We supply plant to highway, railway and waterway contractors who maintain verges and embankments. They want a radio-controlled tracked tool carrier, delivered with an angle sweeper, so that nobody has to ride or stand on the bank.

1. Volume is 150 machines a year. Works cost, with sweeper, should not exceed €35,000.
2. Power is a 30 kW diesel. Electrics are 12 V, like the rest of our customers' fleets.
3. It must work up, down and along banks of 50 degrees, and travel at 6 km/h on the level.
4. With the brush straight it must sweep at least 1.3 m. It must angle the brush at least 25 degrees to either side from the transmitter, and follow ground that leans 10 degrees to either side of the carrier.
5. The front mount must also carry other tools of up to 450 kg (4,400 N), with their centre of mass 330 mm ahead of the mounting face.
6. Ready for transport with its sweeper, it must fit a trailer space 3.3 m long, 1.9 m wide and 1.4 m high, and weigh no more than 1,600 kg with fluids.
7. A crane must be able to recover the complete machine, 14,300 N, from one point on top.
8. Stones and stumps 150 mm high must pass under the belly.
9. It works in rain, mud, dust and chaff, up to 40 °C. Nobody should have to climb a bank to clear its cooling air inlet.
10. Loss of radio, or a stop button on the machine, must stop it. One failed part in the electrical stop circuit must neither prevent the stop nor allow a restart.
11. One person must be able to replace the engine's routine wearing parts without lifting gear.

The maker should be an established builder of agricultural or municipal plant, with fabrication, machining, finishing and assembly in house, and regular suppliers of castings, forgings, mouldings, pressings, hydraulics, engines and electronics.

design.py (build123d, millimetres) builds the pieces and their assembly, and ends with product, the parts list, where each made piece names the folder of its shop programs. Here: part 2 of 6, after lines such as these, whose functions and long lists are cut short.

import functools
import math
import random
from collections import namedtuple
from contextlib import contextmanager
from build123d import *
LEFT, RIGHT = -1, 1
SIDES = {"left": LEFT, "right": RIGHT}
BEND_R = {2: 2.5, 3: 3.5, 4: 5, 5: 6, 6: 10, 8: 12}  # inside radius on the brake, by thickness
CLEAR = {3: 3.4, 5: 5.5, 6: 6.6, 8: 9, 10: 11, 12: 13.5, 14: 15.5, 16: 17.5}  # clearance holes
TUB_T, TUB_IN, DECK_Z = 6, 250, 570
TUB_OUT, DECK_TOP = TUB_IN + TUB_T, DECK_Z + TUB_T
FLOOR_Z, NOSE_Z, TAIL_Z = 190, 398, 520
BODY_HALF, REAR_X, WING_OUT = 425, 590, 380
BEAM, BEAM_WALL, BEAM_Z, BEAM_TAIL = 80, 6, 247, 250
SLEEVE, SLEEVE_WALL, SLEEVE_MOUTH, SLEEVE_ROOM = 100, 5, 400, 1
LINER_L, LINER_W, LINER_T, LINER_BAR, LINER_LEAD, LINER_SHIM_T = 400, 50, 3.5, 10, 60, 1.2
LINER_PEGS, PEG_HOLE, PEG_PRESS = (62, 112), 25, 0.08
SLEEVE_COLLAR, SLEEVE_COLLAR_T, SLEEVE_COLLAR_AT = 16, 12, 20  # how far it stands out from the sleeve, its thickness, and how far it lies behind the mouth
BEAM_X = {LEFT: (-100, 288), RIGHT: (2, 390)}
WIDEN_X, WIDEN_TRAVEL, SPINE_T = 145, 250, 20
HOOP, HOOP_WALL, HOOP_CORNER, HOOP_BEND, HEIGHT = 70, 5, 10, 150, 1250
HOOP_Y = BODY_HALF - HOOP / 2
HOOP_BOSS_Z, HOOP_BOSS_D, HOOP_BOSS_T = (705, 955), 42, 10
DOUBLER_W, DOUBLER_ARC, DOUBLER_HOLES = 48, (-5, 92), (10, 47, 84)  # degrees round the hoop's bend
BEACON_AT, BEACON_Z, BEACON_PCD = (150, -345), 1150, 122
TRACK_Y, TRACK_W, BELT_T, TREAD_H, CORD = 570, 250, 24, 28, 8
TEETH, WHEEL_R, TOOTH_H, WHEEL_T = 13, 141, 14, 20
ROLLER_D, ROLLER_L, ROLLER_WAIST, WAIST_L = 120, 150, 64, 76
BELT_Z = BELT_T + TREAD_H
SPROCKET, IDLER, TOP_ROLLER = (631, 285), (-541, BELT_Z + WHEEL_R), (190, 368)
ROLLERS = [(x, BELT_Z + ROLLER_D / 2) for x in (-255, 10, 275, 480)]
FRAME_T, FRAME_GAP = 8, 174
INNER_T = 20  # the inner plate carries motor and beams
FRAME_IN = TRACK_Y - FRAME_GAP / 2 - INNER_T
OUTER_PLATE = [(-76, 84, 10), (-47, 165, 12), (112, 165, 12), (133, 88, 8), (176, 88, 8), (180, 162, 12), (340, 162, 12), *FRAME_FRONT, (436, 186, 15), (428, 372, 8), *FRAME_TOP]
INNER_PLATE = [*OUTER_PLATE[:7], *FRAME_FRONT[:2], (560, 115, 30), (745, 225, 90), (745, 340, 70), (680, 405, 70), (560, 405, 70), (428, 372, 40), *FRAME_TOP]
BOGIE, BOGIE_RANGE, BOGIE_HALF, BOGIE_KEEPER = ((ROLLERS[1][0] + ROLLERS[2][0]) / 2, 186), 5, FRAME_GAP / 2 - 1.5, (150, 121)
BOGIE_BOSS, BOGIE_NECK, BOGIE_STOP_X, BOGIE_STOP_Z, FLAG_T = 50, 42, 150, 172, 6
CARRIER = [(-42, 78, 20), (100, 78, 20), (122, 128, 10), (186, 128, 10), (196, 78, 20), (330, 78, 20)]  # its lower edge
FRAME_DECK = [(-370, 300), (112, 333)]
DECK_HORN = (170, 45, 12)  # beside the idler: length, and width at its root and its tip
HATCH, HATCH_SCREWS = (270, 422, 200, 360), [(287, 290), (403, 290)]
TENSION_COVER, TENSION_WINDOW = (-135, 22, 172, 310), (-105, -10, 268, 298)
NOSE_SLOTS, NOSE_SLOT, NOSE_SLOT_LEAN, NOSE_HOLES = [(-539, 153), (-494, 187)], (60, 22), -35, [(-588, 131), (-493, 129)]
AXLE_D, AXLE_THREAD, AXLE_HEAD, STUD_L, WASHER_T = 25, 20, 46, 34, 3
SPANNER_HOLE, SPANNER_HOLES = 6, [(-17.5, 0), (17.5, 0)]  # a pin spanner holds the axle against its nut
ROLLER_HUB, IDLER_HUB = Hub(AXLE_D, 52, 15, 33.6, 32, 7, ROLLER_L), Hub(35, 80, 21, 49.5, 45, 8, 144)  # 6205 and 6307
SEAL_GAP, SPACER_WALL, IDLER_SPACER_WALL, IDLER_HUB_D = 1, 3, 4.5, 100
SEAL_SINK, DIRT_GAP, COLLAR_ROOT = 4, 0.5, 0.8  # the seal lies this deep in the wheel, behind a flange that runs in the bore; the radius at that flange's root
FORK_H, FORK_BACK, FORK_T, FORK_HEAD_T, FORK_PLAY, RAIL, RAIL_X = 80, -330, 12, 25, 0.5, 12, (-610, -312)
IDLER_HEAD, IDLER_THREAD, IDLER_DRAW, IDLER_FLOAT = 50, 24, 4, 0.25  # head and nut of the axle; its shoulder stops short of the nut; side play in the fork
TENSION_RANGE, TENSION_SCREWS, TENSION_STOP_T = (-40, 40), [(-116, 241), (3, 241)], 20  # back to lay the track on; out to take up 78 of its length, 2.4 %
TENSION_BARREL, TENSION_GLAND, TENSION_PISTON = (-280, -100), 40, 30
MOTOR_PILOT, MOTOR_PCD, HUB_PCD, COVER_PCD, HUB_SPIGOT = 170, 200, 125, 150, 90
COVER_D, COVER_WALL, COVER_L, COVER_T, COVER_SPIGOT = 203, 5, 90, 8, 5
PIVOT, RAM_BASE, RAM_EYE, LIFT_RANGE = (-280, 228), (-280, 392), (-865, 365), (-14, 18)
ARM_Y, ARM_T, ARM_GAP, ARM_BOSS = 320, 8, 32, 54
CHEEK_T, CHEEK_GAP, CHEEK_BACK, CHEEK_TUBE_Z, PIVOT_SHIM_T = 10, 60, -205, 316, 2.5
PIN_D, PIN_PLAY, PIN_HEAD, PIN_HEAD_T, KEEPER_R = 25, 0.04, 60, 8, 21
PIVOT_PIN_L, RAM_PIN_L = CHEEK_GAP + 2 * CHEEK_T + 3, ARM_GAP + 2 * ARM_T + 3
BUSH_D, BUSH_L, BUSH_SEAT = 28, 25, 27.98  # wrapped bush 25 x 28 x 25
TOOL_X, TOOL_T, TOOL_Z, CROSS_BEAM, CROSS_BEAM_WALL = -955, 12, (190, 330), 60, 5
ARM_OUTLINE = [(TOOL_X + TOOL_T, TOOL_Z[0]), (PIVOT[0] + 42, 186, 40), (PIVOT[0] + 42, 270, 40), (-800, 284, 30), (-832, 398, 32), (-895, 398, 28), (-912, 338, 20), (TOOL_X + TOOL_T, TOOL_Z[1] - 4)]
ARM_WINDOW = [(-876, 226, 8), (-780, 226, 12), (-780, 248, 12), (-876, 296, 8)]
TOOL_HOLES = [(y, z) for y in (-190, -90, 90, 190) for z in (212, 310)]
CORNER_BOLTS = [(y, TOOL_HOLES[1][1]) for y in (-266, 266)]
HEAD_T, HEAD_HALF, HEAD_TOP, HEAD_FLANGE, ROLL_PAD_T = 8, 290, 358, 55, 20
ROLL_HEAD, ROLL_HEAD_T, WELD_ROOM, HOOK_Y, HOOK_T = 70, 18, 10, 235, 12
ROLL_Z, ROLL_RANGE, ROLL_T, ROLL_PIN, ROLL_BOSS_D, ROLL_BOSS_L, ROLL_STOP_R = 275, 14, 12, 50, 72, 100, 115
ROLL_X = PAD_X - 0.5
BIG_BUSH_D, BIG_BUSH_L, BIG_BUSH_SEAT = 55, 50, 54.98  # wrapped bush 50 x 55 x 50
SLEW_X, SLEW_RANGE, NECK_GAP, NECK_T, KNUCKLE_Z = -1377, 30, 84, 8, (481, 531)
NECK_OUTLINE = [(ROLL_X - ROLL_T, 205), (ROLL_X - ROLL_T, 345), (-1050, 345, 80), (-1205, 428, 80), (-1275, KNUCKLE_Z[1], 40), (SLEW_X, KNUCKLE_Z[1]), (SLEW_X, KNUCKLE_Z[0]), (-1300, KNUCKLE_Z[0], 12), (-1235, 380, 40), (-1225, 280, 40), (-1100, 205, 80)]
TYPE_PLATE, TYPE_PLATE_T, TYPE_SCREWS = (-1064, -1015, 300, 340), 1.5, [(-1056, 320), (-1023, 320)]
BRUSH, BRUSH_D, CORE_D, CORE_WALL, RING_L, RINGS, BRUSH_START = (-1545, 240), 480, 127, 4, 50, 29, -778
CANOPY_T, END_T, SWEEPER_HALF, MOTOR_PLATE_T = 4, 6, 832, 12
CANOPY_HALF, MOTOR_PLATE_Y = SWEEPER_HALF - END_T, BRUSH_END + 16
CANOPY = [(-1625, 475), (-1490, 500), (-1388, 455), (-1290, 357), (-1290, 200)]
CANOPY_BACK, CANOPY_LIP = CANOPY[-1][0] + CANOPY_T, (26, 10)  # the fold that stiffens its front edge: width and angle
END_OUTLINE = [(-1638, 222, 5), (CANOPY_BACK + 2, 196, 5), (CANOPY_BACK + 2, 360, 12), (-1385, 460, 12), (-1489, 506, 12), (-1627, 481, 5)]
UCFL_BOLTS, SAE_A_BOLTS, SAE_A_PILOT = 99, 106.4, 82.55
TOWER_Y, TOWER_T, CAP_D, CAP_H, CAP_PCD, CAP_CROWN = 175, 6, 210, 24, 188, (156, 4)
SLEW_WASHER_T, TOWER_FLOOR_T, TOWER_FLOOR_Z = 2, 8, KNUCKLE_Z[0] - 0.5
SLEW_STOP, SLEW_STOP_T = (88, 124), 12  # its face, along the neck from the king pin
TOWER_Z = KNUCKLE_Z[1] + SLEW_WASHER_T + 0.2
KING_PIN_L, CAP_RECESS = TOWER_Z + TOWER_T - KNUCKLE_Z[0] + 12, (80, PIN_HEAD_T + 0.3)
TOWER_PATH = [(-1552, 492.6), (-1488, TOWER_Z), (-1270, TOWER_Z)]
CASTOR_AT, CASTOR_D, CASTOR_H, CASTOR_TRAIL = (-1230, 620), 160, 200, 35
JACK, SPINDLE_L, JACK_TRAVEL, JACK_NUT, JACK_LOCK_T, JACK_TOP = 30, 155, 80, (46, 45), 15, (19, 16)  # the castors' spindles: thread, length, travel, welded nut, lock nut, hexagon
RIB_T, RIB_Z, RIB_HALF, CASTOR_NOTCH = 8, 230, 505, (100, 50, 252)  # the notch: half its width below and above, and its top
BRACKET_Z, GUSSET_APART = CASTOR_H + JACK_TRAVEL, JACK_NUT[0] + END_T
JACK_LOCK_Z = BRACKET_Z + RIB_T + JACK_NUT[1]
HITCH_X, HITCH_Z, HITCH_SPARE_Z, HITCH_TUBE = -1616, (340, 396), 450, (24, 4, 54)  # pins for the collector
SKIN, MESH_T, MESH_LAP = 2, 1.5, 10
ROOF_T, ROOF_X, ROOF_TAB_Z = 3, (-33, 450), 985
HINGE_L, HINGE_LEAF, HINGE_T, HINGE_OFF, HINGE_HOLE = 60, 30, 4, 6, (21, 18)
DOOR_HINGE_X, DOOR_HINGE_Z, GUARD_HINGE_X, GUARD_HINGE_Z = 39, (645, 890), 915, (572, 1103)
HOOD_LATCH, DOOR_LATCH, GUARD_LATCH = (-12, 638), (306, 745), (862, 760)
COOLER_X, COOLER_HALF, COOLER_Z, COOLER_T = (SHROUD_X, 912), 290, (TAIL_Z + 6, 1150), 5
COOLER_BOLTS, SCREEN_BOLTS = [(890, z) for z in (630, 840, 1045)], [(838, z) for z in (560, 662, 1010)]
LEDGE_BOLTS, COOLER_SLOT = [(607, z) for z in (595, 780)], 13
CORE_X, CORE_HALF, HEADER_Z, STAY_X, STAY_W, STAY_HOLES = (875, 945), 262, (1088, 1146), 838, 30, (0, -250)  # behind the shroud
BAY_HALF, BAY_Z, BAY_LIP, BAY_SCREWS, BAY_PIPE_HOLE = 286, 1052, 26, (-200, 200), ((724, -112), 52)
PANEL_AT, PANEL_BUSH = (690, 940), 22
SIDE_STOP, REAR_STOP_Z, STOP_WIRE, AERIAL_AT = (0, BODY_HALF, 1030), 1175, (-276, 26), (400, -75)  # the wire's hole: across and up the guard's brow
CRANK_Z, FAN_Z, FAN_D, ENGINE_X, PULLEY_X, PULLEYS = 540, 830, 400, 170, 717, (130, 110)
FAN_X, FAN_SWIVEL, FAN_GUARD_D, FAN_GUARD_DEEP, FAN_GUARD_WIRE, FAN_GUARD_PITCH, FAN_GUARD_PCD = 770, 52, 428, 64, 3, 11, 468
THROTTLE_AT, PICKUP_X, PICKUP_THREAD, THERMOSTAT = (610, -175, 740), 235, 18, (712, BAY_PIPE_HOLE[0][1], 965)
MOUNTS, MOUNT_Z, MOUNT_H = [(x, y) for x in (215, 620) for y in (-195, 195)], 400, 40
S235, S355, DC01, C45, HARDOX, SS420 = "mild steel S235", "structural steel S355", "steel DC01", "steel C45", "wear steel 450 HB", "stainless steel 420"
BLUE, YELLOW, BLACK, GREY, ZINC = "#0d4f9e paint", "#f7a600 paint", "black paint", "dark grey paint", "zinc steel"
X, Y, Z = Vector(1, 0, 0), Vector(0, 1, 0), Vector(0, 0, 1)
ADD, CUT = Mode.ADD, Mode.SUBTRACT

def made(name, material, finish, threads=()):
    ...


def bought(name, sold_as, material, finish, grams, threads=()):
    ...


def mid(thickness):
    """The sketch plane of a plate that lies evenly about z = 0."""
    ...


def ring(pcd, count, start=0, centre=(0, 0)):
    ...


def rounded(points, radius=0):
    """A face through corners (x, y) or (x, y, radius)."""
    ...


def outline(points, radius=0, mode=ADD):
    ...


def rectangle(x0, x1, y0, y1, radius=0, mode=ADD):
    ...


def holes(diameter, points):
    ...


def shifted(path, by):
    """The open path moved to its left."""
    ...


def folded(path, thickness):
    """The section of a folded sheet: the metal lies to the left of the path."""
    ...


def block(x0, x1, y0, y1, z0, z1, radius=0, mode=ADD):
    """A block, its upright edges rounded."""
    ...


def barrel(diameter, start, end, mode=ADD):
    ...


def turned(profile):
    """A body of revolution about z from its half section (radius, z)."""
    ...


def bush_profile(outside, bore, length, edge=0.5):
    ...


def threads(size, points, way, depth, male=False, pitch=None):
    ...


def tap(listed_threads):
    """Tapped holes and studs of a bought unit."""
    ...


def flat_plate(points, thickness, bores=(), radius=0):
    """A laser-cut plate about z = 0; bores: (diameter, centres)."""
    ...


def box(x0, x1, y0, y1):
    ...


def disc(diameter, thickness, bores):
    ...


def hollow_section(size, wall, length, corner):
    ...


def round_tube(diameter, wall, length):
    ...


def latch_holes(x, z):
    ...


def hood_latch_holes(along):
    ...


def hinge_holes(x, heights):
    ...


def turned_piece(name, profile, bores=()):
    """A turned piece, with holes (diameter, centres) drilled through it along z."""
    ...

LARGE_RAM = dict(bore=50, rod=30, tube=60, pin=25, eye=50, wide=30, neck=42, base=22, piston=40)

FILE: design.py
@made("Beam sleeve", S355, BLUE)
def make_beam_sleeve():
    with BuildPart() as sleeve:
        add(hollow_section(SLEEVE, SLEEVE_WALL, SLEEVE_MOUTH + TUB_OUT + 8, 2 * SLEEVE_WALL))
        for way in (X, Y):
            for z in LINER_PEGS:
                barrel(PEG_HOLE, Z * z - way * SLEEVE, Z * z + way * SLEEVE, CUT)
    return sleeve.part


@made("Sleeve collar", S355, BLUE)
def make_sleeve_collar():
    """It is welded round the mouth, and keeps the walls flat under the beam when the tracks are out."""
    with BuildPart() as frame:
        with BuildSketch(mid(SLEEVE_COLLAR_T)):
            RectangleRounded(SLEEVE + 2 * SLEEVE_COLLAR, SLEEVE + 2 * SLEEVE_COLLAR, 2 * SLEEVE_WALL + SLEEVE_COLLAR)
            RectangleRounded(SLEEVE + SLEEVE_ROOM, SLEEVE + SLEEVE_ROOM, 2 * SLEEVE_WALL, mode=CUT)
        extrude(amount=SLEEVE_COLLAR_T)
    return frame.part


@made("Sleeve liner", "acetal (POM)", "black plastic")
def make_sleeve_liner():
    """A wear strip for one wall: the beam runs on z = 0, and two pegs in the sleeve's wall take its drag."""
    lead_in = LINER_T * math.tan(math.radians(LINER_LEAD))
    with BuildPart() as liner:
        with BuildSketch(Plane.XZ.offset(-LINER_W / 2)):
            outline([(0, LINER_T), (lead_in, 0), (LINER_L, 0), (LINER_L, LINER_T)])
        extrude(amount=LINER_W)
        with BuildSketch(Plane.XY.offset(LINER_T)):
            with Locations(*[(x, 0) for x in LINER_PEGS]):
                Circle((PEG_HOLE + PEG_PRESS) / 2)
        extrude(amount=LINER_BAR - LINER_T)
    return liner.part


@made("Liner shim", DC01, ZINC)
def make_liner_shim():
    """It is picked from 0.5 to 2.5 thick to suit the tubes, so that 0.3 of play stays at each wall."""
    return flat_plate(box(0, LINER_L, -LINER_W / 2, LINER_W / 2), LINER_SHIM_T, [(PEG_HOLE + 0.5, [(x, 0) for x in LINER_PEGS])], 2)


@made("Ram spine", S355, BLUE)
def make_ram_spine():
    """It spans between the two inner sleeves, and takes one ram's thrust without the other's."""
    return flat_plate(box(BEAM_X[RIGHT][0] + SLEEVE / 2, BEAM_X[LEFT][1] - SLEEVE / 2, FLOOR_Z + TUB_T, BEAM_Z + BEAM / 2), SPINE_T)


@made("Engine bracket", S235, BLUE)
def make_engine_bracket():
    """A channel, open below, that stands out from the tub's side along +y."""
    with BuildPart() as bracket:
        with BuildSketch(Plane.XZ):
            folded([(-45, -60), (-45, -TUB_T), (45, -TUB_T), (45, -60)], TUB_T)
        extrude(amount=-95)
        barrel(CLEAR[10], (0, TUB_IN - MOUNTS[-1][1], -TUB_T), (0, TUB_IN - MOUNTS[-1][1], 0), CUT)
    return bracket.part


CHEEK_REACH = ARM_Y + CHEEK_GAP / 2 + CHEEK_T + 6 - TUB_OUT


@made("Cheek tube", S355, BLUE)
def make_cheek_tube():
    """It leads the couple of ram and arm into the tub's side."""
    return hollow_section(HOOP, HOOP_WALL, CHEEK_REACH, HOOP_CORNER)


@made("Lift cheek", S355, BLUE)
def make_lift_cheek():
    """The pins' holes are reamed in line through all four and the holes in the tub's sides, after welding."""
    x, low, high = PIVOT[0], PIVOT[1] - 42, RAM_BASE[1] + 42
    under, over, front = CHEEK_TUBE_Z - HOOP / 2 - 0.15, CHEEK_TUBE_Z + HOOP / 2 + 0.15, CHEEK_BACK - HOOP - 0.15
    points = [(CHEEK_BACK, low), (CHEEK_BACK, under), (front, under, HOOP_CORNER), (front, over, HOOP_CORNER), (CHEEK_BACK, over), (CHEEK_BACK, high), (x - 34, high, 36), (x - 34, low, 36)]
    return flat_plate(points, CHEEK_T, [(PIN_D, [PIVOT, RAM_BASE]), (8, [(x + KEEPER_R, z) for x, z in (PIVOT, RAM_BASE)])])


@made("Cheek web", S355, BLUE)
def make_cheek_web():
    return flat_plate(box(0, CHEEK_REACH, PIVOT[1] - 48, RAM_BASE[1] + 48), CHEEK_T)


HOOP_TAPS = [*hinge_holes(DOOR_HINGE_X - HINGE_HOLE[0], DOOR_HINGE_Z), *hood_latch_holes(0)]
ROOF_BOLTS = [(x, ROOF_TAB_Z + 14) for x in (-14, 14)]
HOOP_WIRE_D = 14
HOOP_WIRE_HOLES = [((HOOP / 2, -376, 1128), -X), *(((0, side * (BODY_HALF - HOOP), 860), Y * side) for side in SIDES.values())]  # for the leads of beacon and stop button


@made("Hoop", S235, BLUE)
def make_hoop():
    top = HEIGHT - HOOP / 2
    with BuildPart() as hoop:
        with BuildLine(Plane.YZ) as path:
            FilletPolyline((-HOOP_Y, DECK_TOP), (-HOOP_Y, top), (HOOP_Y, top), (HOOP_Y, DECK_TOP), radius=HOOP_BEND)
        with BuildSketch(Plane((0, -HOOP_Y, DECK_TOP))):
            RectangleRounded(HOOP, HOOP, HOOP_CORNER)
            RectangleRounded(HOOP - 2 * HOOP_WALL, HOOP - 2 * HOOP_WALL, HOOP_CORNER - HOOP_WALL, mode=CUT)
        sweep(path=path.line)
        for side in SIDES.values():
            tap(threads(5, [(x, side * BODY_HALF, z) for x, z in HOOP_TAPS], Y * -side, HOOP_WALL + 1))
            tap(threads(5, [(x, side * (BODY_HALF - HOOP), z) for x, z in ROOF_BOLTS], Y * side, HOOP_WALL + 1))
        for point, way in HOOP_WIRE_HOLES:
            barrel(HOOP_WIRE_D, point, Vector(point) + way * (HOOP_WALL + 1), CUT)
        tap(threads(PANEL_BUSH, [SIDE_STOP], -Y, HOOP_WALL + 1))
    return hoop.part


@made("Hoop boss", S355, BLUE)
def make_hoop_boss():
    """Tapped M16, for a tool's brush guard."""
    return disc(HOOP_BOSS_D, HOOP_BOSS_T, [(16, [(0, 0)])])


@made("Hoop doubler", S355, BLUE)
def make_hoop_doubler():
    """About the centre of the hoop's bend."""
    with BuildPart() as plate:
        with BuildSketch(mid(HOOP_WALL)):
            with BuildLine(mode=Mode.PRIVATE) as arc:
                CenterArc((0, 0), HOOP_BEND, DOUBLER_ARC[0], DOUBLER_ARC[1] - DOUBLER_ARC[0])
            SlotArc(arc.edge(), DOUBLER_W)
            holes(10, [toward(math.radians(angle)) * HOOP_BEND for angle in DOUBLER_HOLES])
        extrude(amount=HOOP_WALL)
    return plate.part


BEACON_SCREWS = ring(BEACON_PCD, 3, 0, BEACON_AT)


@made("Beacon bracket", S355, BLUE)
def make_beacon_bracket():
    x, y = BEACON_AT
    points = [(HOOP / 2, y - 30), (x - 60, y - 30, 10), (x - 45, y - 70, 20), (x + 72, y - 70, 55), (x + 72, y + 70, 55), (x - 45, y + 70, 20), (x - 60, y + 10, 10), (HOOP / 2, y + 10)]
    return flat_plate(points, TUB_T, [(5, BEACON_SCREWS), (14, [BEACON_AT])])


@made("Cooler base", S355, BLUE)
def make_cooler_base():
    half = [(COOLER_X[0], -COOLER_HALF), (COOLER_X[1], -COOLER_HALF), (COOLER_X[1], -CORE_HALF), (CORE_X[1], -CORE_HALF)]
    return flat_plate([*half, *((x, -y) for x, y in half[::-1])], TUB_T, radius=3)


PORT_Z, PORT_X = (565, sum(HEADER_Z) / 2), (COOLER_X[0] - 20, COOLER_X[0] - 6)
COOLER_PORTS = [(PORT_X[1], THERMOSTAT[1], PORT_Z[1]), (PORT_X[1], 150, PORT_Z[1]), (PORT_X[0], -224, PORT_Z[0]), (PORT_X[0], 224, PORT_Z[0])]  # water in, oil out, water out, oil in
FAN_GUARD_SCREWS, BAY_SCREW_Z = ring(FAN_GUARD_PCD, 4, 45, (0, FAN_Z)), BAY_Z + BAY_LIP - 9


@made("Cooler frame", S235, BLUE)
def make_cooler_frame():
    """Fan shroud and both uprights; the cooler's header shows through the notch at its top."""
    (front, back), (low, high) = COOLER_X, COOLER_Z
    with BuildPart() as frame:
        with BuildSketch(Plane.XY.offset(low)):
            folded([(back, COOLER_HALF), (front, COOLER_HALF), (front, -COOLER_HALF), (back, -COOLER_HALF)], COOLER_T)
        extrude(amount=high - low)
        with BuildSketch(Plane.YZ.offset(front)):
            with Locations((0, FAN_Z)):
                Circle(FAN_GUARD_D / 2 - 1)
            outline(box(-CORE_HALF, CORE_HALF, HEADER_Z[0] - 2, high + 20), 8)
            with Locations(*[port[1:] for port in COOLER_PORTS[2:]]):
                Circle(22)
            with Locations(*FAN_GUARD_SCREWS, *((y, BAY_SCREW_Z) for y in BAY_SCREWS)):
                Circle(2.5)
            with Locations((STAY_HOLES[1], FAN_Z)):
                Circle(HOOP_WIRE_D / 2)
        extrude(amount=COOLER_T, mode=CUT)
        for side in SIDES.values():
            own = hinge_holes(GUARD_HINGE_X - HINGE_HOLE[0], GUARD_HINGE_Z) if side == LEFT else latch_holes(*GUARD_LATCH)
            for x, z in [*SCREEN_BOLTS, *own]:
                barrel(5, (x, side * COOLER_HALF, z), (x, side * (COOLER_HALF - COOLER_T), z), CUT)
        with BuildSketch(Plane.XZ):
            with Locations(*COOLER_BOLTS):  # the cooler stands on the base, and the slots take what its bosses are off in height
                SlotOverall(COOLER_SLOT, CLEAR[8], 90)
        extrude(amount=COOLER_HALF, both=True, mode=CUT)
    return frame.part


@made("Fan stay", S235, BLUE)
def make_fan_stay():
    """The lead of the fan's pitch is clipped behind it, out of the blades' reach."""
    half = COOLER_HALF - COOLER_T
    return flat_plate(box(-half, half, FAN_Z - STAY_W / 2, FAN_Z + STAY_W / 2), COOLER_T, [(HOOP_WIRE_D, [(y, FAN_Z) for y in STAY_HOLES])])


@made("Cooler top", S235, BLUE)
def make_cooler_top():
    with BuildPart() as top:
        with BuildSketch(mid(COOLER_T)):
            rectangle(*COOLER_X, -COOLER_HALF, COOLER_HALF, 3)
            rectangle(COOLER_X[0] + 22, COOLER_X[1] + 40, -24, 24, 20, CUT)
        extrude(amount=COOLER_T)
    return top.part


# ---------------------------------------------------------------- track units, drawn in side view


def belt_runs(offset):
    """The closed line at that distance outside the belt's inner face: for each wheel its centre, radius, and the angles between which it is wrapped."""
    wheels = [(IDLER, WHEEL_R), (ROLLERS[-1], ROLLER_D / 2), (SPROCKET, WHEEL_R), (TOP_ROLLER, ROLLER_D / 2)]
    leaves = [math.atan2(b[1] - a[1], b[0] - a[0]) - math.acos((ra - rb) / math.dist(a, b)) for (a, ra), (b, rb) in zip(wheels, [*wheels[1:], wheels[0]])]
    return [(Vector(*c), r + offset, leaves[k - 1], leaves[k - 1] + (leaves[k] - leaves[k - 1]) % math.tau) for k, (c, r) in enumerate(wheels)]


def toward(angle):
    return Vector(math.cos(angle), math.sin(angle))


def belt_face(offset):
    runs, edges = belt_runs(offset), []
    for (c, r, a0, a1), (c2, r2, _, _) in zip(runs, [*runs[1:], runs[0]]):
        edges += [Edge.make_three_point_arc(*(c + toward(a) * r for a in (a0, (a0 + a1) / 2, a1))), Edge.make_line(c + toward(a1) * r, c2 + toward(a1) * r2)]
    return Face(Wire(edges))


@functools.cache
def belt_links():
    """Point on the inner face and outward angle at every half pitch of 72, and the wheel that it lies on."""
    runs, legs = belt_runs(CORD), []
    for k, ((c, r, a0, a1), (c2, r2, _, _)) in enumerate(zip(runs, [*runs[1:], runs[0]])):
        start, end = c + toward(a1) * (r - CORD), c2 + toward(a1) * (r2 - CORD)
        legs += [(r * (a1 - a0), lambda f, c=c, r=r, a0=a0, a1=a1, k=k: (c + toward(a0 + f * (a1 - a0)) * (r - CORD), a0 + f * (a1 - a0), k)),
                 ((end - start).length, lambda f, start=start, end=end, a1=a1: (start + (end - start) * f, a1, None))]
    total = sum(length for length, _ in legs)
    count, spots = 2 * round(total / 72), []
    for n in range(count):
        s = total * n / count
        for length, spot in legs:
            if s < length:
                spots.append(spot(s / length))
                break
            s -= length
    return spots


def tooth_angle(wheel):
    """How a toothed wheel stands in the belt's pockets."""
    angles = [angle for _, angle, on in belt_links()[1::2] if on == wheel]
    return math.degrees(angles[len(angles) // 2])


@bought("Rubber track", "rubber track 250 x 72 x 46, deep lugs, steel cords and links", "rubber", "#35322f rubber", 62000)
def make_rubber_track():
    half = TRACK_W / 2
    spine = [(-8, 26), (62, -14), (half, -22)]  # a lug from the middle to the edge: across, along
    lugs = []
    for way in (1, -1):
        rims = [Wire.make_polygon([*((s - w, way * y, h) for y, s in spine), *((s + w, way * y, h) for y, s in spine[::-1])]) for w, h in ((21, BELT_T - 7), (6, BELT_Z))]
        lugs.append(Solid.make_loft(rims, ruled=True))
    horn = Solid.extrude(Plane.XZ * rounded([(-17, 3), (-7, -26), (7, -26), (17, 3)]), (0, 18, 0))
    pocket = Solid.make_box(42, WHEEL_T + 6, TOOTH_H + 8, Plane((-21, -WHEEL_T / 2 - 3, -6)))
    seats = [Plane(point, x_dir=Z.cross(toward(angle)), z_dir=toward(angle)).location for point, angle, _ in belt_links()]
    with BuildPart() as track:
        with BuildSketch(mid(TRACK_W)):
            add(belt_face(BELT_T))
            add(belt_face(0), mode=CUT)
        extrude(amount=TRACK_W)
        add([lugs[k % 2].moved(seat) for k, seat in enumerate(seats)] + [horn.moved(seat * Pos(0, y, 0)) for seat in seats[::2] for y in (-33, 15)])
        add([pocket.moved(seat) for seat in seats[1::2]], mode=CUT)
        block(-1000, 1000, -50, 0, -TRACK_W, TRACK_W, mode=CUT)  # the lugs give under the machine
    return track.part


def toothed_wheel(bores):
    with BuildPart() as wheel:
        with BuildSketch(mid(WHEEL_T)) as rim:
            Circle(WHEEL_R)
            with PolarLocations(WHEEL_R, TEETH):
                outline([(-4, -18), (TOOTH_H, -7, 4), (TOOTH_H, 7, 4), (-4, 18)])
            fillet([v for v in rim.vertices() if abs(math.hypot(v.X, v.Y) - WHEEL_R) < 0.01], 4)
            for diameter, centres in bores:
                holes(diameter, centres)
        extrude(amount=WHEEL_T)
    return wheel.part


HUB_BOLTS, COVER_SCREWS, SPROCKET_BORE = ring(HUB_PCD, 5), ring(COVER_PCD, 5, 36), HUB_SPIGOT + 0.05


@made("Sprocket", HARDOX, BLACK)
def make_sprocket():
    return toothed_wheel([(SPROCKET_BORE, [(0, 0)]), (CLEAR[14], HUB_BOLTS), (10, COVER_SCREWS)])


@made("Idler disc", HARDOX, BLACK)
def make_idler_disc():
    return toothed_wheel([(IDLER_HUB_D + 0.3, [(0, 0)]), (48, ring(176, 5))])


def bearing_depth(hub):
    """From the wheel's end to the shoulder behind seal and bearing."""
    return SEAL_SINK + hub.seal + SEAL_GAP + hub.wide


def wheel_profile(hub, outside):
    """Outside steps from the middle to one end, round a bore with a seat at each end."""
    end, seat, bore = hub.length / 2, hub.seat / 2 - 0.01, hub.seat / 2 - 3
    half = [*outside, (seat + 1, end), (seat, end - 1), (seat, end - bearing_depth(hub)), (bore, end - bearing_depth(hub))]
    return [*half, *((r, -z) for r, z in half[::-1])]


@made("Track roller", C45, BLACK)
def make_track_roller():
    r, end = ROLLER_D / 2, ROLLER_L / 2
    return turned_piece("Track roller", wheel_profile(ROLLER_HUB, [(ROLLER_WAIST / 2, WAIST_L / 2), (r, WAIST_L / 2), (r, end - 3), (r - 3, end)]))


@made("Idler hub", S355, BLACK)
def make_idler_hub():
    r, end = IDLER_HUB_D / 2, IDLER_HUB.length / 2
    return turned_piece("Idler hub", wheel_profile(IDLER_HUB, [(r, end - 1), (r - 1, end)]))


def spacer(name, hub, wall):
    return turned_piece(name, box(hub.collar / 2 - wall, hub.collar / 2, 0, hub.length - 2 * bearing_depth(hub)))


@made("Bearing spacer", S355, ZINC)
def make_bearing_spacer():
    return spacer("Bearing spacer", ROLLER_HUB, SPACER_WALL)


@made("Idler spacer", S355, ZINC)
def make_idler_spacer():
    return spacer("Idler spacer", IDLER_HUB, IDLER_SPACER_WALL)


FORK_HALF, FORK_L = FRAME_GAP / 2 - FORK_PLAY, FORK_BACK - IDLER[0]
IDLER_HALF = FORK_HALF - FORK_T - IDLER_FLOAT
COLLARS = {"Long collar": (ROLLER_HUB, FRAME_GAP / 2), "Short collar": (ROLLER_HUB, BOGIE_HALF - FRAME_T), "Idler collar": (IDLER_HUB, IDLER_HALF)}  # from the middle to the plate


def collar_sizes(name):
    """From the plate: the flange's end, and the collar's."""
    hub, plate = COLLARS[name]
    seal = plate - hub.length / 2 + SEAL_SINK
    return seal - SEAL_GAP, seal + hub.seal + SEAL_GAP


def collar(name):
    """It is clamped between plate and bearing. The seal runs on its hardened and ground neck; its flange closes the wheel's bore to a narrow gap, which is packed with grease."""
    hub, (flange, end) = COLLARS[name][0], collar_sizes(name)
    bore, neck, rim = hub.axle / 2 + 0.1, hub.collar / 2, hub.seat / 2 - DIRT_GAP
    return turned_piece(name, [(bore + 0.5, 0), (rim - 0.5, 0), (rim, 0.5), (rim, flange), (neck, flange, COLLAR_ROOT), (neck, end - 1.5), (neck - 0.6, end), (bore + 0.5, end), (bore, end - 0.5), (bore, 0.5)])


@made("Long collar", SS420, "bright steel")
def make_long_collar():
    return collar("Long collar")


@made("Short collar", SS420, "bright steel")
def make_short_collar():
    return collar("Short collar")


@made("Idler collar", SS420, "bright steel")
def make_idler_collar():
    return collar("Idler collar")


def stud_end(shank, z):
    """From the shoulder of a pin to its M20 tip."""
    r = AXLE_THREAD / 2
    return [(shank / 2, z - 1), (shank / 2 - 1, z), (r, z), (r, z + STUD_L - 2), (r - 2, z + STUD_L), (0, z + STUD_L)]

def axle(name, grip):
    r = AXLE_HEAD / 2
    return turned_piece(name, [(0, -PIN_HEAD_T), (r - 1, -PIN_HEAD_T), (r, 1 - PIN_HEAD_T), (r, 0), (AXLE_D / 2 - 0.01, 0), *stud_end(AXLE_D - 0.02, grip - 3)], [(SPANNER_HOLE, SPANNER_HOLES)])


@made("Long axle", C45, ZINC)
def make_long_axle():
    return axle("Long axle", INNER_T + FRAME_GAP + FRAME_T)


@made("Short axle", C45, ZINC)
def make_short_axle():
    return axle("Short axle", 2 * BOGIE_HALF)


IDLER_SHANK, IDLER_STUD = 2 * IDLER_HALF - IDLER_DRAW, IDLER_DRAW + FORK_T
IDLER_SPANNER_HOLES, IDLER_HOLE_DEEP, DRILL_TIP = ring(IDLER_HEAD - 12, 2), 7, 0.3


@made("Idler axle", C45, ZINC, threads(IDLER_THREAD, [(0, 0, IDLER_SHANK + IDLER_STUD)], -Z, IDLER_STUD - 3, male=True))
def make_idler_axle():
    """Head and nut lie in the fork's legs, and draw collars, bearings and spacer tight, so that none turns and no water gets under them."""
    head, r, stud, tip = IDLER_HEAD / 2, (IDLER_HUB.axle - PIN_PLAY) / 2, IDLER_THREAD / 2, IDLER_SHANK + IDLER_STUD
    profile = [(0, -FORK_T), (head - 1, -FORK_T), (head, 1 - FORK_T), (head, 0), (r, 0), (r, IDLER_SHANK - 1), (r - 1, IDLER_SHANK), (stud, IDLER_SHANK), (stud, tip - 1), (stud - 1, tip), (0, tip)]
    with BuildPart() as shaft:
        add(turned_piece("Idler axle", profile))
        for x, y in IDLER_SPANNER_HOLES:
            barrel(SPANNER_HOLE, (x, y, -FORK_T), (x, y, IDLER_HOLE_DEEP - FORK_T), CUT)
            add(Solid.make_cone(SPANNER_HOLE / 2, 0, DRILL_TIP * SPANNER_HOLE, Plane((x, y, IDLER_HOLE_DEEP - FORK_T))), mode=CUT)
    return shaft.part


@made("Idler nut", C45, ZINC, threads(IDLER_THREAD, [(0, 0, 0)], Z, FORK_T))
def make_idler_nut():
    """A pin spanner draws it up; threadlocker holds and seals it."""
    r = IDLER_HEAD / 2
    return turned_piece("Idler nut", [(0, 0), (r - 0.5, 0), (r, 0.5), (r, FORK_T - 1), (r - 1, FORK_T), (0, FORK_T)], [(IDLER_THREAD, [(0, 0)]), (SPANNER_HOLE, IDLER_SPANNER_HOLES)])


FRAME_AXLES, AXLE_HOLE = [ROLLERS[0], ROLLERS[3], TOP_ROLLER], AXLE_D + 0.5


@made("Outer plate", S355, BLUE)
def make_outer_plate():
    with BuildPart() as plate:
        with BuildSketch(mid(FRAME_T)):
            outline(OUTER_PLATE)
            holes(AXLE_HOLE, FRAME_AXLES)
            holes(CLEAR[10], TENSION_SCREWS)
            holes(PIN_D, [BOGIE])
            holes(8, [*HATCH_SCREWS, BOGIE_KEEPER])
            holes(9, NOSE_HOLES)
            with Locations(*NOSE_SLOTS):  # they show how far the fork is out
                SlotOverall(*NOSE_SLOT, NOSE_SLOT_LEAN, mode=CUT)
            rectangle(*TENSION_WINDOW, 10, CUT)
            rectangle(HATCH[0] + 34, HATCH[1] - 34, HATCH[2] + 10, HATCH[3] - 14, 10, CUT)
        extrude(amount=FRAME_T)
    return plate.part


MOTOR_BOLTS, TENSION_HOSE_HOLE, TENSION_HOSE_D = ring(MOTOR_PCD, 6), (-170, 285), 24


@made("Inner plate", S355, BLUE)
def make_inner_plate():
    return flat_plate(INNER_PLATE, INNER_T, [(AXLE_HOLE, FRAME_AXLES), (PIN_D, [BOGIE]), (MOTOR_PILOT + 1, [SPROCKET]), (12, ring(MOTOR_PCD, 6, 30, SPROCKET)), (TENSION_HOSE_D, [TENSION_HOSE_HOLE])])


@made("Roller carrier", S355, BLUE)
def make_roller_carrier():
    """One side of the bogie. Each end of its top edge comes to lie flat under a stop."""
    (x, z), tilt = BOGIE, math.radians(BOGIE_RANGE)
    top = lambda along, r: (along, z - (z - BOGIE_STOP_Z) / math.cos(tilt) - abs(along - x) * math.tan(tilt), r)
    points = [*CARRIER, top(CARRIER[-1][0], 8), top(x + 70, 15), (x + 30, z + 40, 25), (x - 30, z + 40, 25), top(x - 70, 15), top(CARRIER[0][0], 8)]
    return flat_plate(points, FRAME_T, [(AXLE_HOLE, ROLLERS[1:3]), (BOGIE_NECK + 0.2, [BOGIE])])


BOGIE_BOSS_HALF = FRAME_GAP / 2 - 0.5


@made("Bogie boss", S355, ZINC)
def make_bogie_boss():
    """The axles' nuts draw both carriers against its shoulders."""
    end, shoulder, neck, seat, bore = BOGIE_BOSS_HALF, BOGIE_HALF - FRAME_T, BOGIE_NECK / 2, BUSH_SEAT / 2, PIN_D / 2 + 0.5
    half = [(BOGIE_BOSS / 2, shoulder), (neck, shoulder), (neck, end - 1), (neck - 1, end), (seat + 0.5, end), (seat, end - 0.5), (seat, end - BUSH_L), (bore, end - BUSH_L)]
    return turned_piece("Bogie boss", [*half, *((r, -z) for r, z in half[::-1])])


BOGIE_PIN_L = FLAG_T + FRAME_T + FRAME_GAP + INNER_T + 3


@made("Bogie pin", C45, BLUE)
def make_bogie_pin():
    return flanged_pin("Bogie pin", PIN_D, BOGIE_PIN_L, 34)


@made("Pin flag", S355, BLUE)
def make_pin_flag():
    reach = math.dist(BOGIE, BOGIE_KEEPER)
    return flat_plate([(-26, -30, 25), (reach + 14, -13, 12), (reach + 14, 13, 12), (-26, 30, 25)], FLAG_T, [(PIN_D + 0.2, [(0, 0)]), (CLEAR[8], [(reach, 0)])])


BOGIE_STOP = (40, 20, 10)


@made("Bogie stop", S355, BLUE)
def make_bogie_stop():
    long, high, thick = BOGIE_STOP
    return flat_plate(box(-long / 2, long / 2, 0, high), thick)


@made("Frame deck", S355, BLUE)
def make_frame_deck():
    """Two horns run on along the plates' noses, and take the idler's side thrust in a turn; teeth and track guides pass between them."""
    (long, root, tip), edge = DECK_HORN, FRAME_GAP / 2
    half = [(math.dist(*FRAME_DECK), edge, 0), (-long, edge, 0), (-long, edge - tip, 4), (0, edge - root, 25)]
    return flat_plate([*half, *((x, -y, r) for x, y, r in half[::-1])], TUB_T)


@made("Frame bulkhead", S355, BLUE)
def make_frame_bulkhead():
    return flat_plate(box(-FRAME_GAP / 2, FRAME_GAP / 2, 205, 360), FRAME_T)


@made("Fork rail", S355, BLUE)
def make_fork_rail():
    with BuildPart() as rail:
        with BuildSketch():
            Rectangle(RAIL, RAIL)
        extrude(amount=RAIL_X[1] - RAIL_X[0])
    return rail.part


TENSIONER_BACK = TENSION_SCREWS[1][0] + 20


@made("Tensioner pad", S355, BLUE)
def make_tensioner_pad():
    (front, z), _ = TENSION_SCREWS
    return flat_plate(box(front - 20, TENSIONER_BACK - 1, z - 20, z + 20), RAIL, [(CLEAR[10], TENSION_SCREWS)], 6)


@made("Tensioner stop", S355, BLUE)
def make_tensioner_stop():
    """The tensioner thrusts on it; its tongue reaches down into the roller's waist."""
    half = [(30, 178, 6), (30, 202, 6), (FRAME_GAP / 2, 202, 0), (FRAME_GAP / 2, 316, 0)]
    return flat_plate([*half, *((-y, z, r) for y, z, r in half[::-1])], TENSION_STOP_T)


@made("Slide beam", S355, BLUE)
def make_slide_beam():
    return hollow_section(BEAM, BEAM_WALL, FRAME_IN + BEAM_TAIL, 2 * BEAM_WALL)


@made("Frame hatch", S235, BLUE)
def make_frame_hatch():
    return flat_plate(box(*HATCH), SKIN, [(CLEAR[8], HATCH_SCREWS)], 5)


@made("Tension cover", S235, BLUE)
def make_tension_cover():
    """The gas valve of the tensioner lies behind it."""
    return flat_plate(box(*TENSION_COVER), SKIN, [(CLEAR[10], TENSION_SCREWS)], 5)


@made("Fork leg", S355, BLUE)
def make_fork_leg():
    """About the idler's axis."""
    back, half = FORK_L - FORK_HEAD_T, FORK_H / 2
    return flat_plate([(-half, -half, 20), (back, -half), (back, half), (-half, half, 20)], FORK_T, [(IDLER_HEAD + 0.4, [(0, 0)])])


@made("Fork head", S355, BLUE)
def make_fork_head():
    """Two notches pass the front roller's rims when the idler is right back."""
    with BuildPart() as head:
        with BuildSketch(mid(FORK_HEAD_T)):
            Rectangle(2 * FORK_HALF, FORK_H)
            for side in SIDES.values():
                rectangle(side * (WAIST_L / 2 - 4), side * (ROLLER_L / 2 + 2), -FORK_H, 13 - FORK_H / 2, 3, CUT)
            holes(CLEAR[16], [(0, 0)])
        extrude(amount=FORK_HEAD_T)
    return head.part


TENSIONER = "track tensioner: hydraulic cylinder 63/36 x 80 with check valve and side foot, and a nitrogen accumulator charged to 100 bar, so that it gives at 31 kN"
TENSIONER_FEET = [t for side in SIDES.values() for t in threads(10, [(x, side * (FRAME_GAP / 2 - RAIL), z) for x, z in TENSION_SCREWS], Y * -side, 26)]
TENSIONER_STUD = threads(16, [(FORK_BACK, 0, IDLER[1])], -X, FORK_HEAD_T + 21, male=True)
TENSIONER_PORT = (TENSION_HOSE_HOLE[0], 0, IDLER[1] + 48)
PISTON_X = TENSION_BARREL[0] + TENSION_GLAND + TENSION_RANGE[1]


@bought("Tensioner barrel", TENSIONER, "steel", BLACK, 9500, TENSIONER_FEET)
def make_tensioner_barrel():
    z, (front, high), (back, _), (mouth, base) = IDLER[1], *TENSION_SCREWS, TENSION_BARREL
    with BuildPart() as tube:
        barrel(73, (mouth, 0, z), (base, 0, z))
        block(front - 14, TENSIONER_BACK, -25, 25, z - 10, high + 14)
        for x in (front, back):
            barrel(26, (x, RAIL - FRAME_GAP / 2, high), (x, FRAME_GAP / 2 - RAIL, high))
        barrel(20, (TENSIONER_PORT[0], 0, z), TENSIONER_PORT)
        barrel(14, (TENSIONER_PORT[0], 0, z + 39), (front, 0, z + 39))  # the oil's way from the check valve to the base
        barrel(63, (mouth + TENSION_GLAND, 0, z), (PISTON_X + TENSION_PISTON - TENSION_RANGE[0], 0, z), CUT)
        barrel(36.1, (mouth, 0, z), (mouth + TENSION_GLAND, 0, z), CUT)
        tap(TENSIONER_FEET)
    return tube.part


@bought("Tensioner rod", TENSIONER, "steel, hard chromed", "chrome", 1850, TENSIONER_STUD)
def make_tensioner_rod():
    z = IDLER[1]
    with BuildPart() as rod:
        barrel(36, (FORK_BACK, 0, z), (PISTON_X, 0, z))
        barrel(62.9, (PISTON_X, 0, z), (PISTON_X + TENSION_PISTON, 0, z))
        tap(TENSIONER_STUD)
    return rod.part


TRACK_MOTOR = "radial piston wheel motor 470 cm3, 320 bar, with taper roller bearings, seals and spring brake"
HUB_FACE = TRACK_Y - WHEEL_T / 2 - FRAME_IN
HUB_THREADS = threads(14, [(x, y, HUB_FACE) for x, y in HUB_BOLTS], -Z, 24)
MOTOR_PORTS = [(-88, y, -95) for y in (-22, 22)]


@bought("Track motor case", TRACK_MOTOR, "cast iron", BLUE, 29000)
def make_track_motor_case():
    """The flange seats on z = 0; cam ring, distributor and brake lie behind it."""
    with BuildPart() as case:
        pilot = MOTOR_PILOT / 2
        turned([(0, -165), (55, -165), (62, -158), (62, -125), (78, -120), (78, -70), (86, -66), (86, -14), (114, -14), (114, 0), (pilot, 0), (pilot, 12), (66, 22), (62, HUB_FACE - 28), (35.05, HUB_FACE - 28), (35.05, -20), (55, -20), (55, -60), (0, -60)])
        block(MOTOR_PORTS[0][0], -60, -40, 40, -118, -72, 6)
        for x, y in MOTOR_BOLTS:
            barrel(CLEAR[12], (x, y, -14), (x, y, 0), CUT)
    return case.part


@bought("Track motor hub", TRACK_MOTOR, "steel", GREY, 9000, HUB_THREADS)
def make_track_motor_hub():
    with BuildPart() as hub:
        turned([(0, -59.5), (54.5, -59.5), (54.5, -20.5), (35, -20.5), (35, HUB_FACE - 27), (80, HUB_FACE - 27), (80, HUB_FACE), (HUB_SPIGOT / 2, HUB_FACE), (HUB_SPIGOT / 2, HUB_FACE + 14), (HUB_SPIGOT / 2 - 1, HUB_FACE + 15), (0, HUB_FACE + 15)])
        tap(HUB_THREADS)
    return hub.part


@made("Cover drum", S235, BLUE)
def make_cover_drum():
    return round_tube(COVER_D, COVER_WALL, COVER_L)


@made("Cover disc", S235, BLUE)
def make_cover_disc():
    """Its spigot centres it in the drum."""
    r, spigot = COVER_D / 2 - 2, COVER_D / 2 - COVER_WALL - 0.5
    return turned_piece("Cover disc", [(0, -COVER_SPIGOT), (spigot, -COVER_SPIGOT), (spigot, 0), (r, 0), (r, 2), (r + 2 - COVER_T, COVER_T), (0, COVER_T)], [(CLEAR[10], COVER_SCREWS)])


@made("Cover boss", S235, BLUE)
def make_cover_boss():
    return disc(84, TUB_T, [(40, [(0, 0)])])


LASHING_POINT = "weld-on lashing ring 2 t"


@bought("Lashing saddle", LASHING_POINT, S355, BLUE, 250)
def make_lashing_saddle():
    with BuildPart() as saddle:
        with BuildSketch(Plane.YZ.offset(-18)):
            outline([(-26, 0), (26, 0), (14, 26, 10), (-14, 26, 10)])
            holes(14.2, [(0, 11)])
        extrude(amount=36)
    return saddle.part


@bought("Lashing ring", LASHING_POINT, "forged steel", "#e2492f paint", 300)
def make_lashing_ring():
    with BuildPart() as bow:
        with BuildSketch(Plane.XY.offset(4)):
            outline([(-36, 7, 14), (-36, -74, 35), (36, -74, 35), (36, 7, 14)])
            outline([(-22, -7, 3), (-22, -60, 21), (22, -60, 21), (22, -7, 3)], mode=CUT)
        extrude(amount=14)
        chamfer(bow.edges().filter_by(Plane.XY), 2.9)
        block(-19, 19, -8, 8, 3, 19, mode=CUT)
        barrel(14, (-20, 0, 11), (20, 0, 11))
    return bow.part


# ---------------------------------------------------------------- lift


@made("Lift arm", S355, BLUE)
def make_lift_arm():
    with BuildPart() as arm:
        with BuildSketch(mid(ARM_T)):
            outline(ARM_OUTLINE)
            outline(ARM_WINDOW, mode=CUT)
            holes(50.4, [PIVOT])
            holes(PIN_D + 0.2, [RAM_EYE])
            holes(8, [(RAM_EYE[0], RAM_EYE[1] - KEEPER_R)])
        extrude(amount=ARM_T)
    return arm.part


ARM_CAP = [(-790, 274), (-340, 263)]


@made("Arm cap", S355, BLUE)
def make_arm_cap():
    return flat_plate(box(0, math.dist(*ARM_CAP), -ARM_GAP / 2, ARM_GAP / 2), ARM_T)


@made("Arm boss", S355, BLUE)
def make_arm_boss():
    """Both are bored in line after welding."""
    return turned_piece("Arm boss", bush_profile(50, BUSH_SEAT, ARM_BOSS))


@made("Ram collar", S355, ZINC)
def make_ram_collar():
    return turned_piece("Ram collar", bush_profile(32, PIN_D + 0.2, (CHEEK_GAP - LARGE_RAM["wide"]) / 2 - 0.5))


@made("Tool plate", S355, BLUE)
def make_tool_plate():
    """A tool is lowered onto its top edge, and the slot centres it by the roll pin's head."""
    half, slot, top = ARM_Y + ARM_GAP / 2 + ARM_T + 4, ROLL_HEAD / 2 + 0.3, TOOL_Z[1]
    side = [(half, TOOL_Z[0] - 4, 6), (half, top, 6), (slot + 12, top, 6), (slot, top - 24, 20), (slot, ROLL_Z - slot, slot)]
    return flat_plate([*side, *((-y, z, r) for y, z, r in side[::-1])], TOOL_T, [(CLEAR[12], TOOL_HOLES + CORNER_BOLTS)])


@made("Cross beam", S355, BLUE)
def make_cross_beam():
    return hollow_section(CROSS_BEAM, CROSS_BEAM_WALL, 2 * (ARM_Y - ARM_GAP / 2 - ARM_T), 2 * CROSS_BEAM_WALL)


def flanged_pin(name, diameter, length, head, keeper=()):
    r = (diameter - PIN_PLAY) / 2
    return turned_piece(name, [(0, -PIN_HEAD_T), (head / 2 - 1, -PIN_HEAD_T), (head / 2, 1 - PIN_HEAD_T), (head / 2, 0), (r, 0), (r, length - 2), (r - 1, length), (0, length)], keeper)


@made("Pivot pin", C45, ZINC)
def make_pivot_pin():
    return flanged_pin("Pivot pin", PIN_D, PIVOT_PIN_L, PIN_HEAD, [(CLEAR[8], [(KEEPER_R, 0)])])


@made("Ram pin", C45, ZINC)
def make_ram_pin():
    return flanged_pin("Ram pin", PIN_D, RAM_PIN_L, PIN_HEAD, [(CLEAR[8], [(KEEPER_R, 0)])])


# ---------------------------------------------------------------- sweeper

ROLL_STOPS = [(y, ROLL_Z) for y in (-ROLL_STOP_R, ROLL_STOP_R)]


@made("Headstock", S235, BLUE)
def make_headstock():
    """Its top flange lies over the tool plate. Two holes clear the tips of the roll's stop screws."""
    with BuildPart() as plate:
        with BuildSketch(Plane.XZ.offset(-HEAD_HALF)):
            folded([(TOOL_X, TOOL_Z[0]), (TOOL_X, HEAD_TOP - HEAD_T), (TOOL_X + HEAD_FLANGE, HEAD_TOP - HEAD_T)], HEAD_T)
        extrude(amount=2 * HEAD_HALF)
        with BuildSketch(Plane.YZ.offset(TOOL_X)):
            for size, points in ((CLEAR[12], TOOL_HOLES + CORNER_BOLTS + ROLL_STOPS), (ROLL_HEAD + 2 * WELD_ROOM, [(0, ROLL_Z)])):
                with Locations(*points):
                    Circle(size / 2)
        extrude(amount=-HEAD_T, mode=CUT)
    return plate.part


@made("Headstock hook", S355, BLUE)
def make_headstock_hook():
    """It hangs the tool on the tool plate's edge with the bolt holes in line."""
    back, rest, under = TOOL_X + TOOL_T + 0.5, TOOL_Z[1], HEAD_TOP - HEAD_T
    return flat_plate([(TOOL_X, rest), (back, rest), (back, rest - 8), (back + 7, rest - 22, 2), (back + 20, rest - 22, 4), (TOOL_X + HEAD_FLANGE - 10, under), (TOOL_X, under, BEND_R[HEAD_T])], HOOK_T)


@made("Roll pad", S355, BLUE)
def make_roll_pad():
    """It takes the roll pin's moment to all eight bolts."""
    return flat_plate(box(-215, 215, TOOL_Z[0] + 4, 335), ROLL_PAD_T, [(12, [*TOOL_HOLES, *ROLL_STOPS]), (ROLL_PIN + 0.3, [(0, ROLL_Z)])], 10)


@made("Roll pin", S355, BLUE)
def make_roll_pin():
    """Its head bears on the back of the pad, and is welded to it all round, inside the headstock's hole."""
    r, head = (ROLL_PIN - PIN_PLAY) / 2, ROLL_HEAD / 2
    return turned_piece("Roll pin", [(0, -ROLL_HEAD_T), (head - 1, -ROLL_HEAD_T), (head, 1 - ROLL_HEAD_T), (head, 0), (r, 0), *stud_end(2 * r, ROLL_PAD_T + ROLL_BOSS_L + 1)])


@made("Thrust washer", S355, ZINC)
def make_thrust_washer():
    return disc(ROLL_BOSS_D - 2, TUB_T, [(21, [(0, 0)])])


@made("Roll plate", S355, BLUE)
def make_roll_plate():
    with BuildPart() as plate:
        with BuildSketch(mid(ROLL_T)):
            RectangleRounded(300, 160, 50)
            holes(ROLL_BOSS_D + 0.4, [(0, 0)])
            for angle in (0, 180):
                with BuildLine(mode=Mode.PRIVATE) as arc:
                    CenterArc((0, 0), ROLL_STOP_R, angle - ROLL_RANGE + 0.25, 2 * ROLL_RANGE - 0.5)
                SlotArc(arc.edge(), 19, mode=CUT)
        extrude(amount=ROLL_T)
    return plate.part


@made("Roll boss", S355, BLUE)
def make_roll_boss():
    return turned_piece("Roll boss", bush_profile(ROLL_BOSS_D, BIG_BUSH_SEAT, ROLL_BOSS_L))


@made("Neck plate", S355, BLUE)
def make_neck_plate():
    return flat_plate(NECK_OUTLINE, NECK_T, [(5, TYPE_SCREWS)])


@made("Type plate", "stainless steel 304", "bright steel")
def make_type_plate():
    return flat_plate(box(*TYPE_PLATE), TYPE_PLATE_T, [(CLEAR[5], TYPE_SCREWS)], 3)


KNUCKLE = (-42, 95, NECK_GAP / 2, 40)  # front, back, half width, radius of the front corners; it fills the neck's throat
KNUCKLE_BACK = SLEW_X + KNUCKLE[1]
NECK_BACK = [(KNUCKLE_BACK, 514), (-1211, 417), (-1052, 334), (ROLL_X - ROLL_T, 334)]
NECK_BELLY = [(KNUCKLE_BACK - 2, KNUCKLE_Z[0]), (-1222, 385)]


@made("Neck back", S235, BLUE)
def make_neck_back():
    with BuildPart() as strip:
        with BuildSketch(Plane.XZ.offset(-NECK_GAP / 2)):
            folded(NECK_BACK, NECK_T)
        extrude(amount=NECK_GAP)
    return strip.part


@made("Neck belly", S355, BLUE)
def make_neck_belly():
    """It closes the neck to a box behind the knuckle."""
    return flat_plate(box(0, math.dist(*NECK_BELLY), -NECK_GAP / 2, NECK_GAP / 2), NECK_T)


@made("Slew knuckle", S355, BLUE)
def make_slew_knuckle():
    front, back, half, corner = KNUCKLE
    with BuildPart() as knuckle:
        with BuildSketch():
            outline([(front, -half, corner), (back, -half), (back, half), (front, half, corner)])
            Circle(BIG_BUSH_SEAT / 2, mode=CUT)
        extrude(amount=KNUCKLE_Z[1] - KNUCKLE_Z[0])
    return knuckle.part


@made("King pin", C45, ZINC)
def make_king_pin():
    return flanged_pin("King pin", ROLL_PIN, KING_PIN_L, 70)


CAP_SCREWS = ring(CAP_PCD, 4, 45)


@made("Pivot cap", S355, BLUE)
def make_pivot_cap():
    r, recess, deep = CAP_D / 2, CAP_RECESS[0] / 2, CAP_RECESS[1]
    crown, top = CAP_CROWN[0] / 2, CAP_H + CAP_CROWN[1]
    return turned_piece("Pivot cap", [(recess, 0), (r - 0.5, 0), (r, 0.5), (r, CAP_H - 2), (r - 2, CAP_H), (crown, CAP_H), (crown - 2, top), (0, top), (0, deep), (recess, deep)], [(CLEAR[6], CAP_SCREWS)])


CANOPY_HOSE_HOLE, CANOPY_HOSE_D, HOSE_EYE = (750, 290), 70, (-1293, 480, 424)


@made("Canopy", S235, YELLOW)
def make_canopy():
    (wide, angle), front, crest = CANOPY_LIP, Vector(CANOPY[0]), Vector(CANOPY[1])
    lip = (front - crest).normalized() * wide
    fold = front - lip
    with BuildPart() as canopy:
        with BuildSketch(Plane.XZ.offset(-CANOPY_HALF)):
            folded([tuple(fold + lip.rotate(Axis.Z, angle))[:2], tuple(fold)[:2], *CANOPY[1:]], CANOPY_T)
        extrude(amount=2 * CANOPY_HALF)
        barrel(CANOPY_HOSE_D, (CANOPY_BACK, *CANOPY_HOSE_HOLE), (CANOPY_BACK - CANOPY_T, *CANOPY_HOSE_HOLE), CUT)
        (foot, head, top), low = CASTOR_NOTCH, CANOPY[-1][1]
        with BuildSketch(Plane.YZ.offset(CANOPY_BACK)):  # the castors swivel through these when the brush is worn
            with Locations(*[(side * CASTOR_AT[1], 0) for side in SIDES.values()]):
                outline([(-foot, low), (foot, low), (head, top, 20), (-head, top, 20)])
        extrude(amount=-CANOPY_T, mode=CUT)
    return canopy.part


BEARING_BOLTS, HITCH_BOLTS = ring(UCFL_BOLTS, 2, 0, BRUSH), [(HITCH_X, z) for z in HITCH_Z]
HITCH_HOLES = [*HITCH_BOLTS, (HITCH_X, HITCH_SPARE_Z)]


@made("Bearing end plate", S355, YELLOW)
def make_bearing_end_plate():
    return flat_plate(END_OUTLINE, END_T, [(CLEAR[14], BEARING_BOLTS), (CLEAR[8], HITCH_HOLES)])


@made("Motor end plate", S355, YELLOW)
def make_motor_end_plate():
    with BuildPart() as plate:
        with BuildSketch(mid(END_T)):
            outline(END_OUTLINE)
            holes(CLEAR[8], HITCH_HOLES)
            rectangle(BRUSH[0] - 72, BRUSH[0] + 85, 100, BRUSH[1] + 62, 30, CUT)  # the motor goes in here
        extrude(amount=END_T)
    return plate.part


@made("Motor plate", S355, YELLOW)
def make_motor_plate():
    """SAE A flange for the brush motor."""
    x, z = BRUSH
    r = BEND_R[CANOPY_T] + 1
    points = [(x - 75, z - 65, 40), (x + 70, z - 65, 40), (CANOPY[3][0], 330), *((*p, r) for p in CANOPY[3:0:-1]), (x - 50, CANOPY[0][1] + (x - 50 - CANOPY[0][0]) * (CANOPY[1][1] - CANOPY[0][1]) / (CANOPY[1][0] - CANOPY[0][0]))]
    return flat_plate(points, MOTOR_PLATE_T, [(SAE_A_PILOT + 0.4, [BRUSH]), (12, ring(SAE_A_BOLTS, 2, 0, BRUSH))])


@made("Tower top", S235, YELLOW)
def make_tower_top():
    with BuildPart() as top:
        with BuildSketch(Plane.XZ.offset(-TOWER_Y)):
            folded(TOWER_PATH, TOWER_T)
        extrude(amount=2 * TOWER_Y)
        with BuildSketch(Plane((SLEW_X, 0, TOWER_Z))):
            Circle(ROLL_PIN / 2 + 0.1)
            with Locations(*CAP_SCREWS):
                Circle(3)
        extrude(amount=TOWER_T, mode=CUT)
    return top.part


@made("Tower side", S355, YELLOW)
def make_tower_side():
    back = shifted(CANOPY, CANOPY_T)
    on = lambda k, x: (x, back[k][1] + (x - back[k][0]) * (back[k + 1][1] - back[k][1]) / (back[k + 1][0] - back[k][0]))
    r, top = BEND_R[CANOPY_T] + CANOPY_T, TOWER_Z + TOWER_T
    points = [on(0, -1572), (*back[1], r), (*back[2], r), on(2, -1302), (-1262, 385, 8), (-1262, 462, 8), (-1232, 466, 4), (-1232, 480, 4), (-1272, top, 10), (-1490, top, 14)]
    return flat_plate(points, TOWER_T)


def beside_neck(along, off=0):
    """A point beside the neck at full slew, from the king pin."""
    return tuple(Vector(along, NECK_GAP / 2 + NECK_T + off).rotate(Axis.Z, SLEW_RANGE))[:2]


@made("Tower floor", S355, YELLOW)
def make_tower_floor():
    side = [(40, 35, 20), (*beside_neck(70, 4), 10), (*beside_neck(SLEW_STOP[1] + 10, 4), 6), (106, TOWER_Y, 0), (-40.6, TOWER_Y, 0)]  # its back edge clears the neck at full slew
    return flat_plate([*side, *((x, -y, r) for x, y, r in side[::-1])], TOWER_FLOOR_T, [(ROLL_PIN + 0.2, [(0, 0)])])


@made("Slew stop", S355, YELLOW)
def make_slew_stop():
    """It meets the neck's side flat, level with the king pin, so that a knock at full slew (5 kN at the canopy's end, 40 kN here) passes the ram and its lugs by."""
    near, far = SLEW_STOP
    return flat_plate([beside_neck(near), beside_neck(far), (94, TOWER_Y), (-20, TOWER_Y), (-20, TOWER_Y - 30, 10)], SLEW_STOP_T)


@made("Lifting lug", S355, YELLOW)
def make_lifting_lug():
    return flat_plate([(-1560, 496), (-1470, 508), (-1470, 570, 26), (-1520, 570, 22), (-1528, 545, 6), (-1560, 540, 14)], TOWER_T, [(20, [(-1496, 548)]), (13, [(-1543, 524)])])


RIB_WIDE = CASTOR_AT[0] + 36


@made("Back rib", S355, YELLOW)
def make_back_rib():
    """It stiffens the canopy's lower edge between the castors."""
    half = [(CANOPY_BACK + 40, RIB_HALF - 60, 40), (CANOPY_BACK + 10, RIB_HALF, 0), (CANOPY_BACK, RIB_HALF, 0)]
    return flat_plate([*half, *((x, -y, r) for x, y, r in half[::-1])], RIB_T)


@made("Castor bracket", S355, YELLOW)
def make_castor_bracket():
    half = [(RIB_WIDE, GUSSET_APART / 2 + 14, 10), (CANOPY_BACK + 10, 88, 0), (CANOPY_BACK, 88, 0)]
    return flat_plate([*half, *((x, -y, r) for x, y, r in half[::-1])], RIB_T, [(JACK + 3, [(CASTOR_AT[0], 0)])])


def on_slope(x, off=0):
    """A point over the canopy's back slope, in side view."""
    (x0, z0), (x1, z1) = shifted(CANOPY, CANOPY_T + off)[2:4]
    return x, z0 + (x - x0) * (z1 - z0) / (x1 - x0)


@made("Castor gusset", S355, YELLOW)
def make_castor_gusset():
    """It reaches over the canopy's fold, and leaves the spanner room round the lock nut."""
    low, front, rim = BRACKET_Z + RIB_T, CASTOR_AT[0] + 12, 11
    fold, over = (shifted(CANOPY, CANOPY_T + off)[3] for off in (0, rim))
    return flat_plate([(CANOPY_BACK, low), (front, low), (front, JACK_LOCK_Z - 2), (over[0], JACK_LOCK_Z - 2, 3), (*over, 15), on_slope(-1314, rim), on_slope(-1322), (*fold, BEND_R[CANOPY_T] + CANOPY_T)], END_T)


@made("Hose eye", S355, YELLOW)
def make_hose_eye():
    """The wrapped hoses are tied fast in it, and hang free from here to their couplers."""
    x, _, z = HOSE_EYE
    centre, up, along, r = Vector(x, z), Vector(1, 1).normalized(), Vector(1, -1).normalized(), CANOPY_HOSE_D / 2 + 9
    foot = Vector(*on_slope(x))
    foot += along * (centre - foot).dot(along)
    return flat_plate([tuple(foot - along * r)[:2], tuple(foot + along * r)[:2], *((*tuple(centre + (up + along * way) * r)[:2], r - 1) for way in (1, -1))], CANOPY_T, [(CANOPY_HOSE_D, [(x, z)])])


@bought("Jack nut", "tall hexagon nut DIN 6330 M30, unplated", "steel", YELLOW, 400, threads(JACK, [(0, 0, 0)], Z, JACK_NUT[1]))
def make_jack_nut():
    """Its thread is chased after welding, and greased."""
    return thin_nut(JACK, *JACK_NUT)
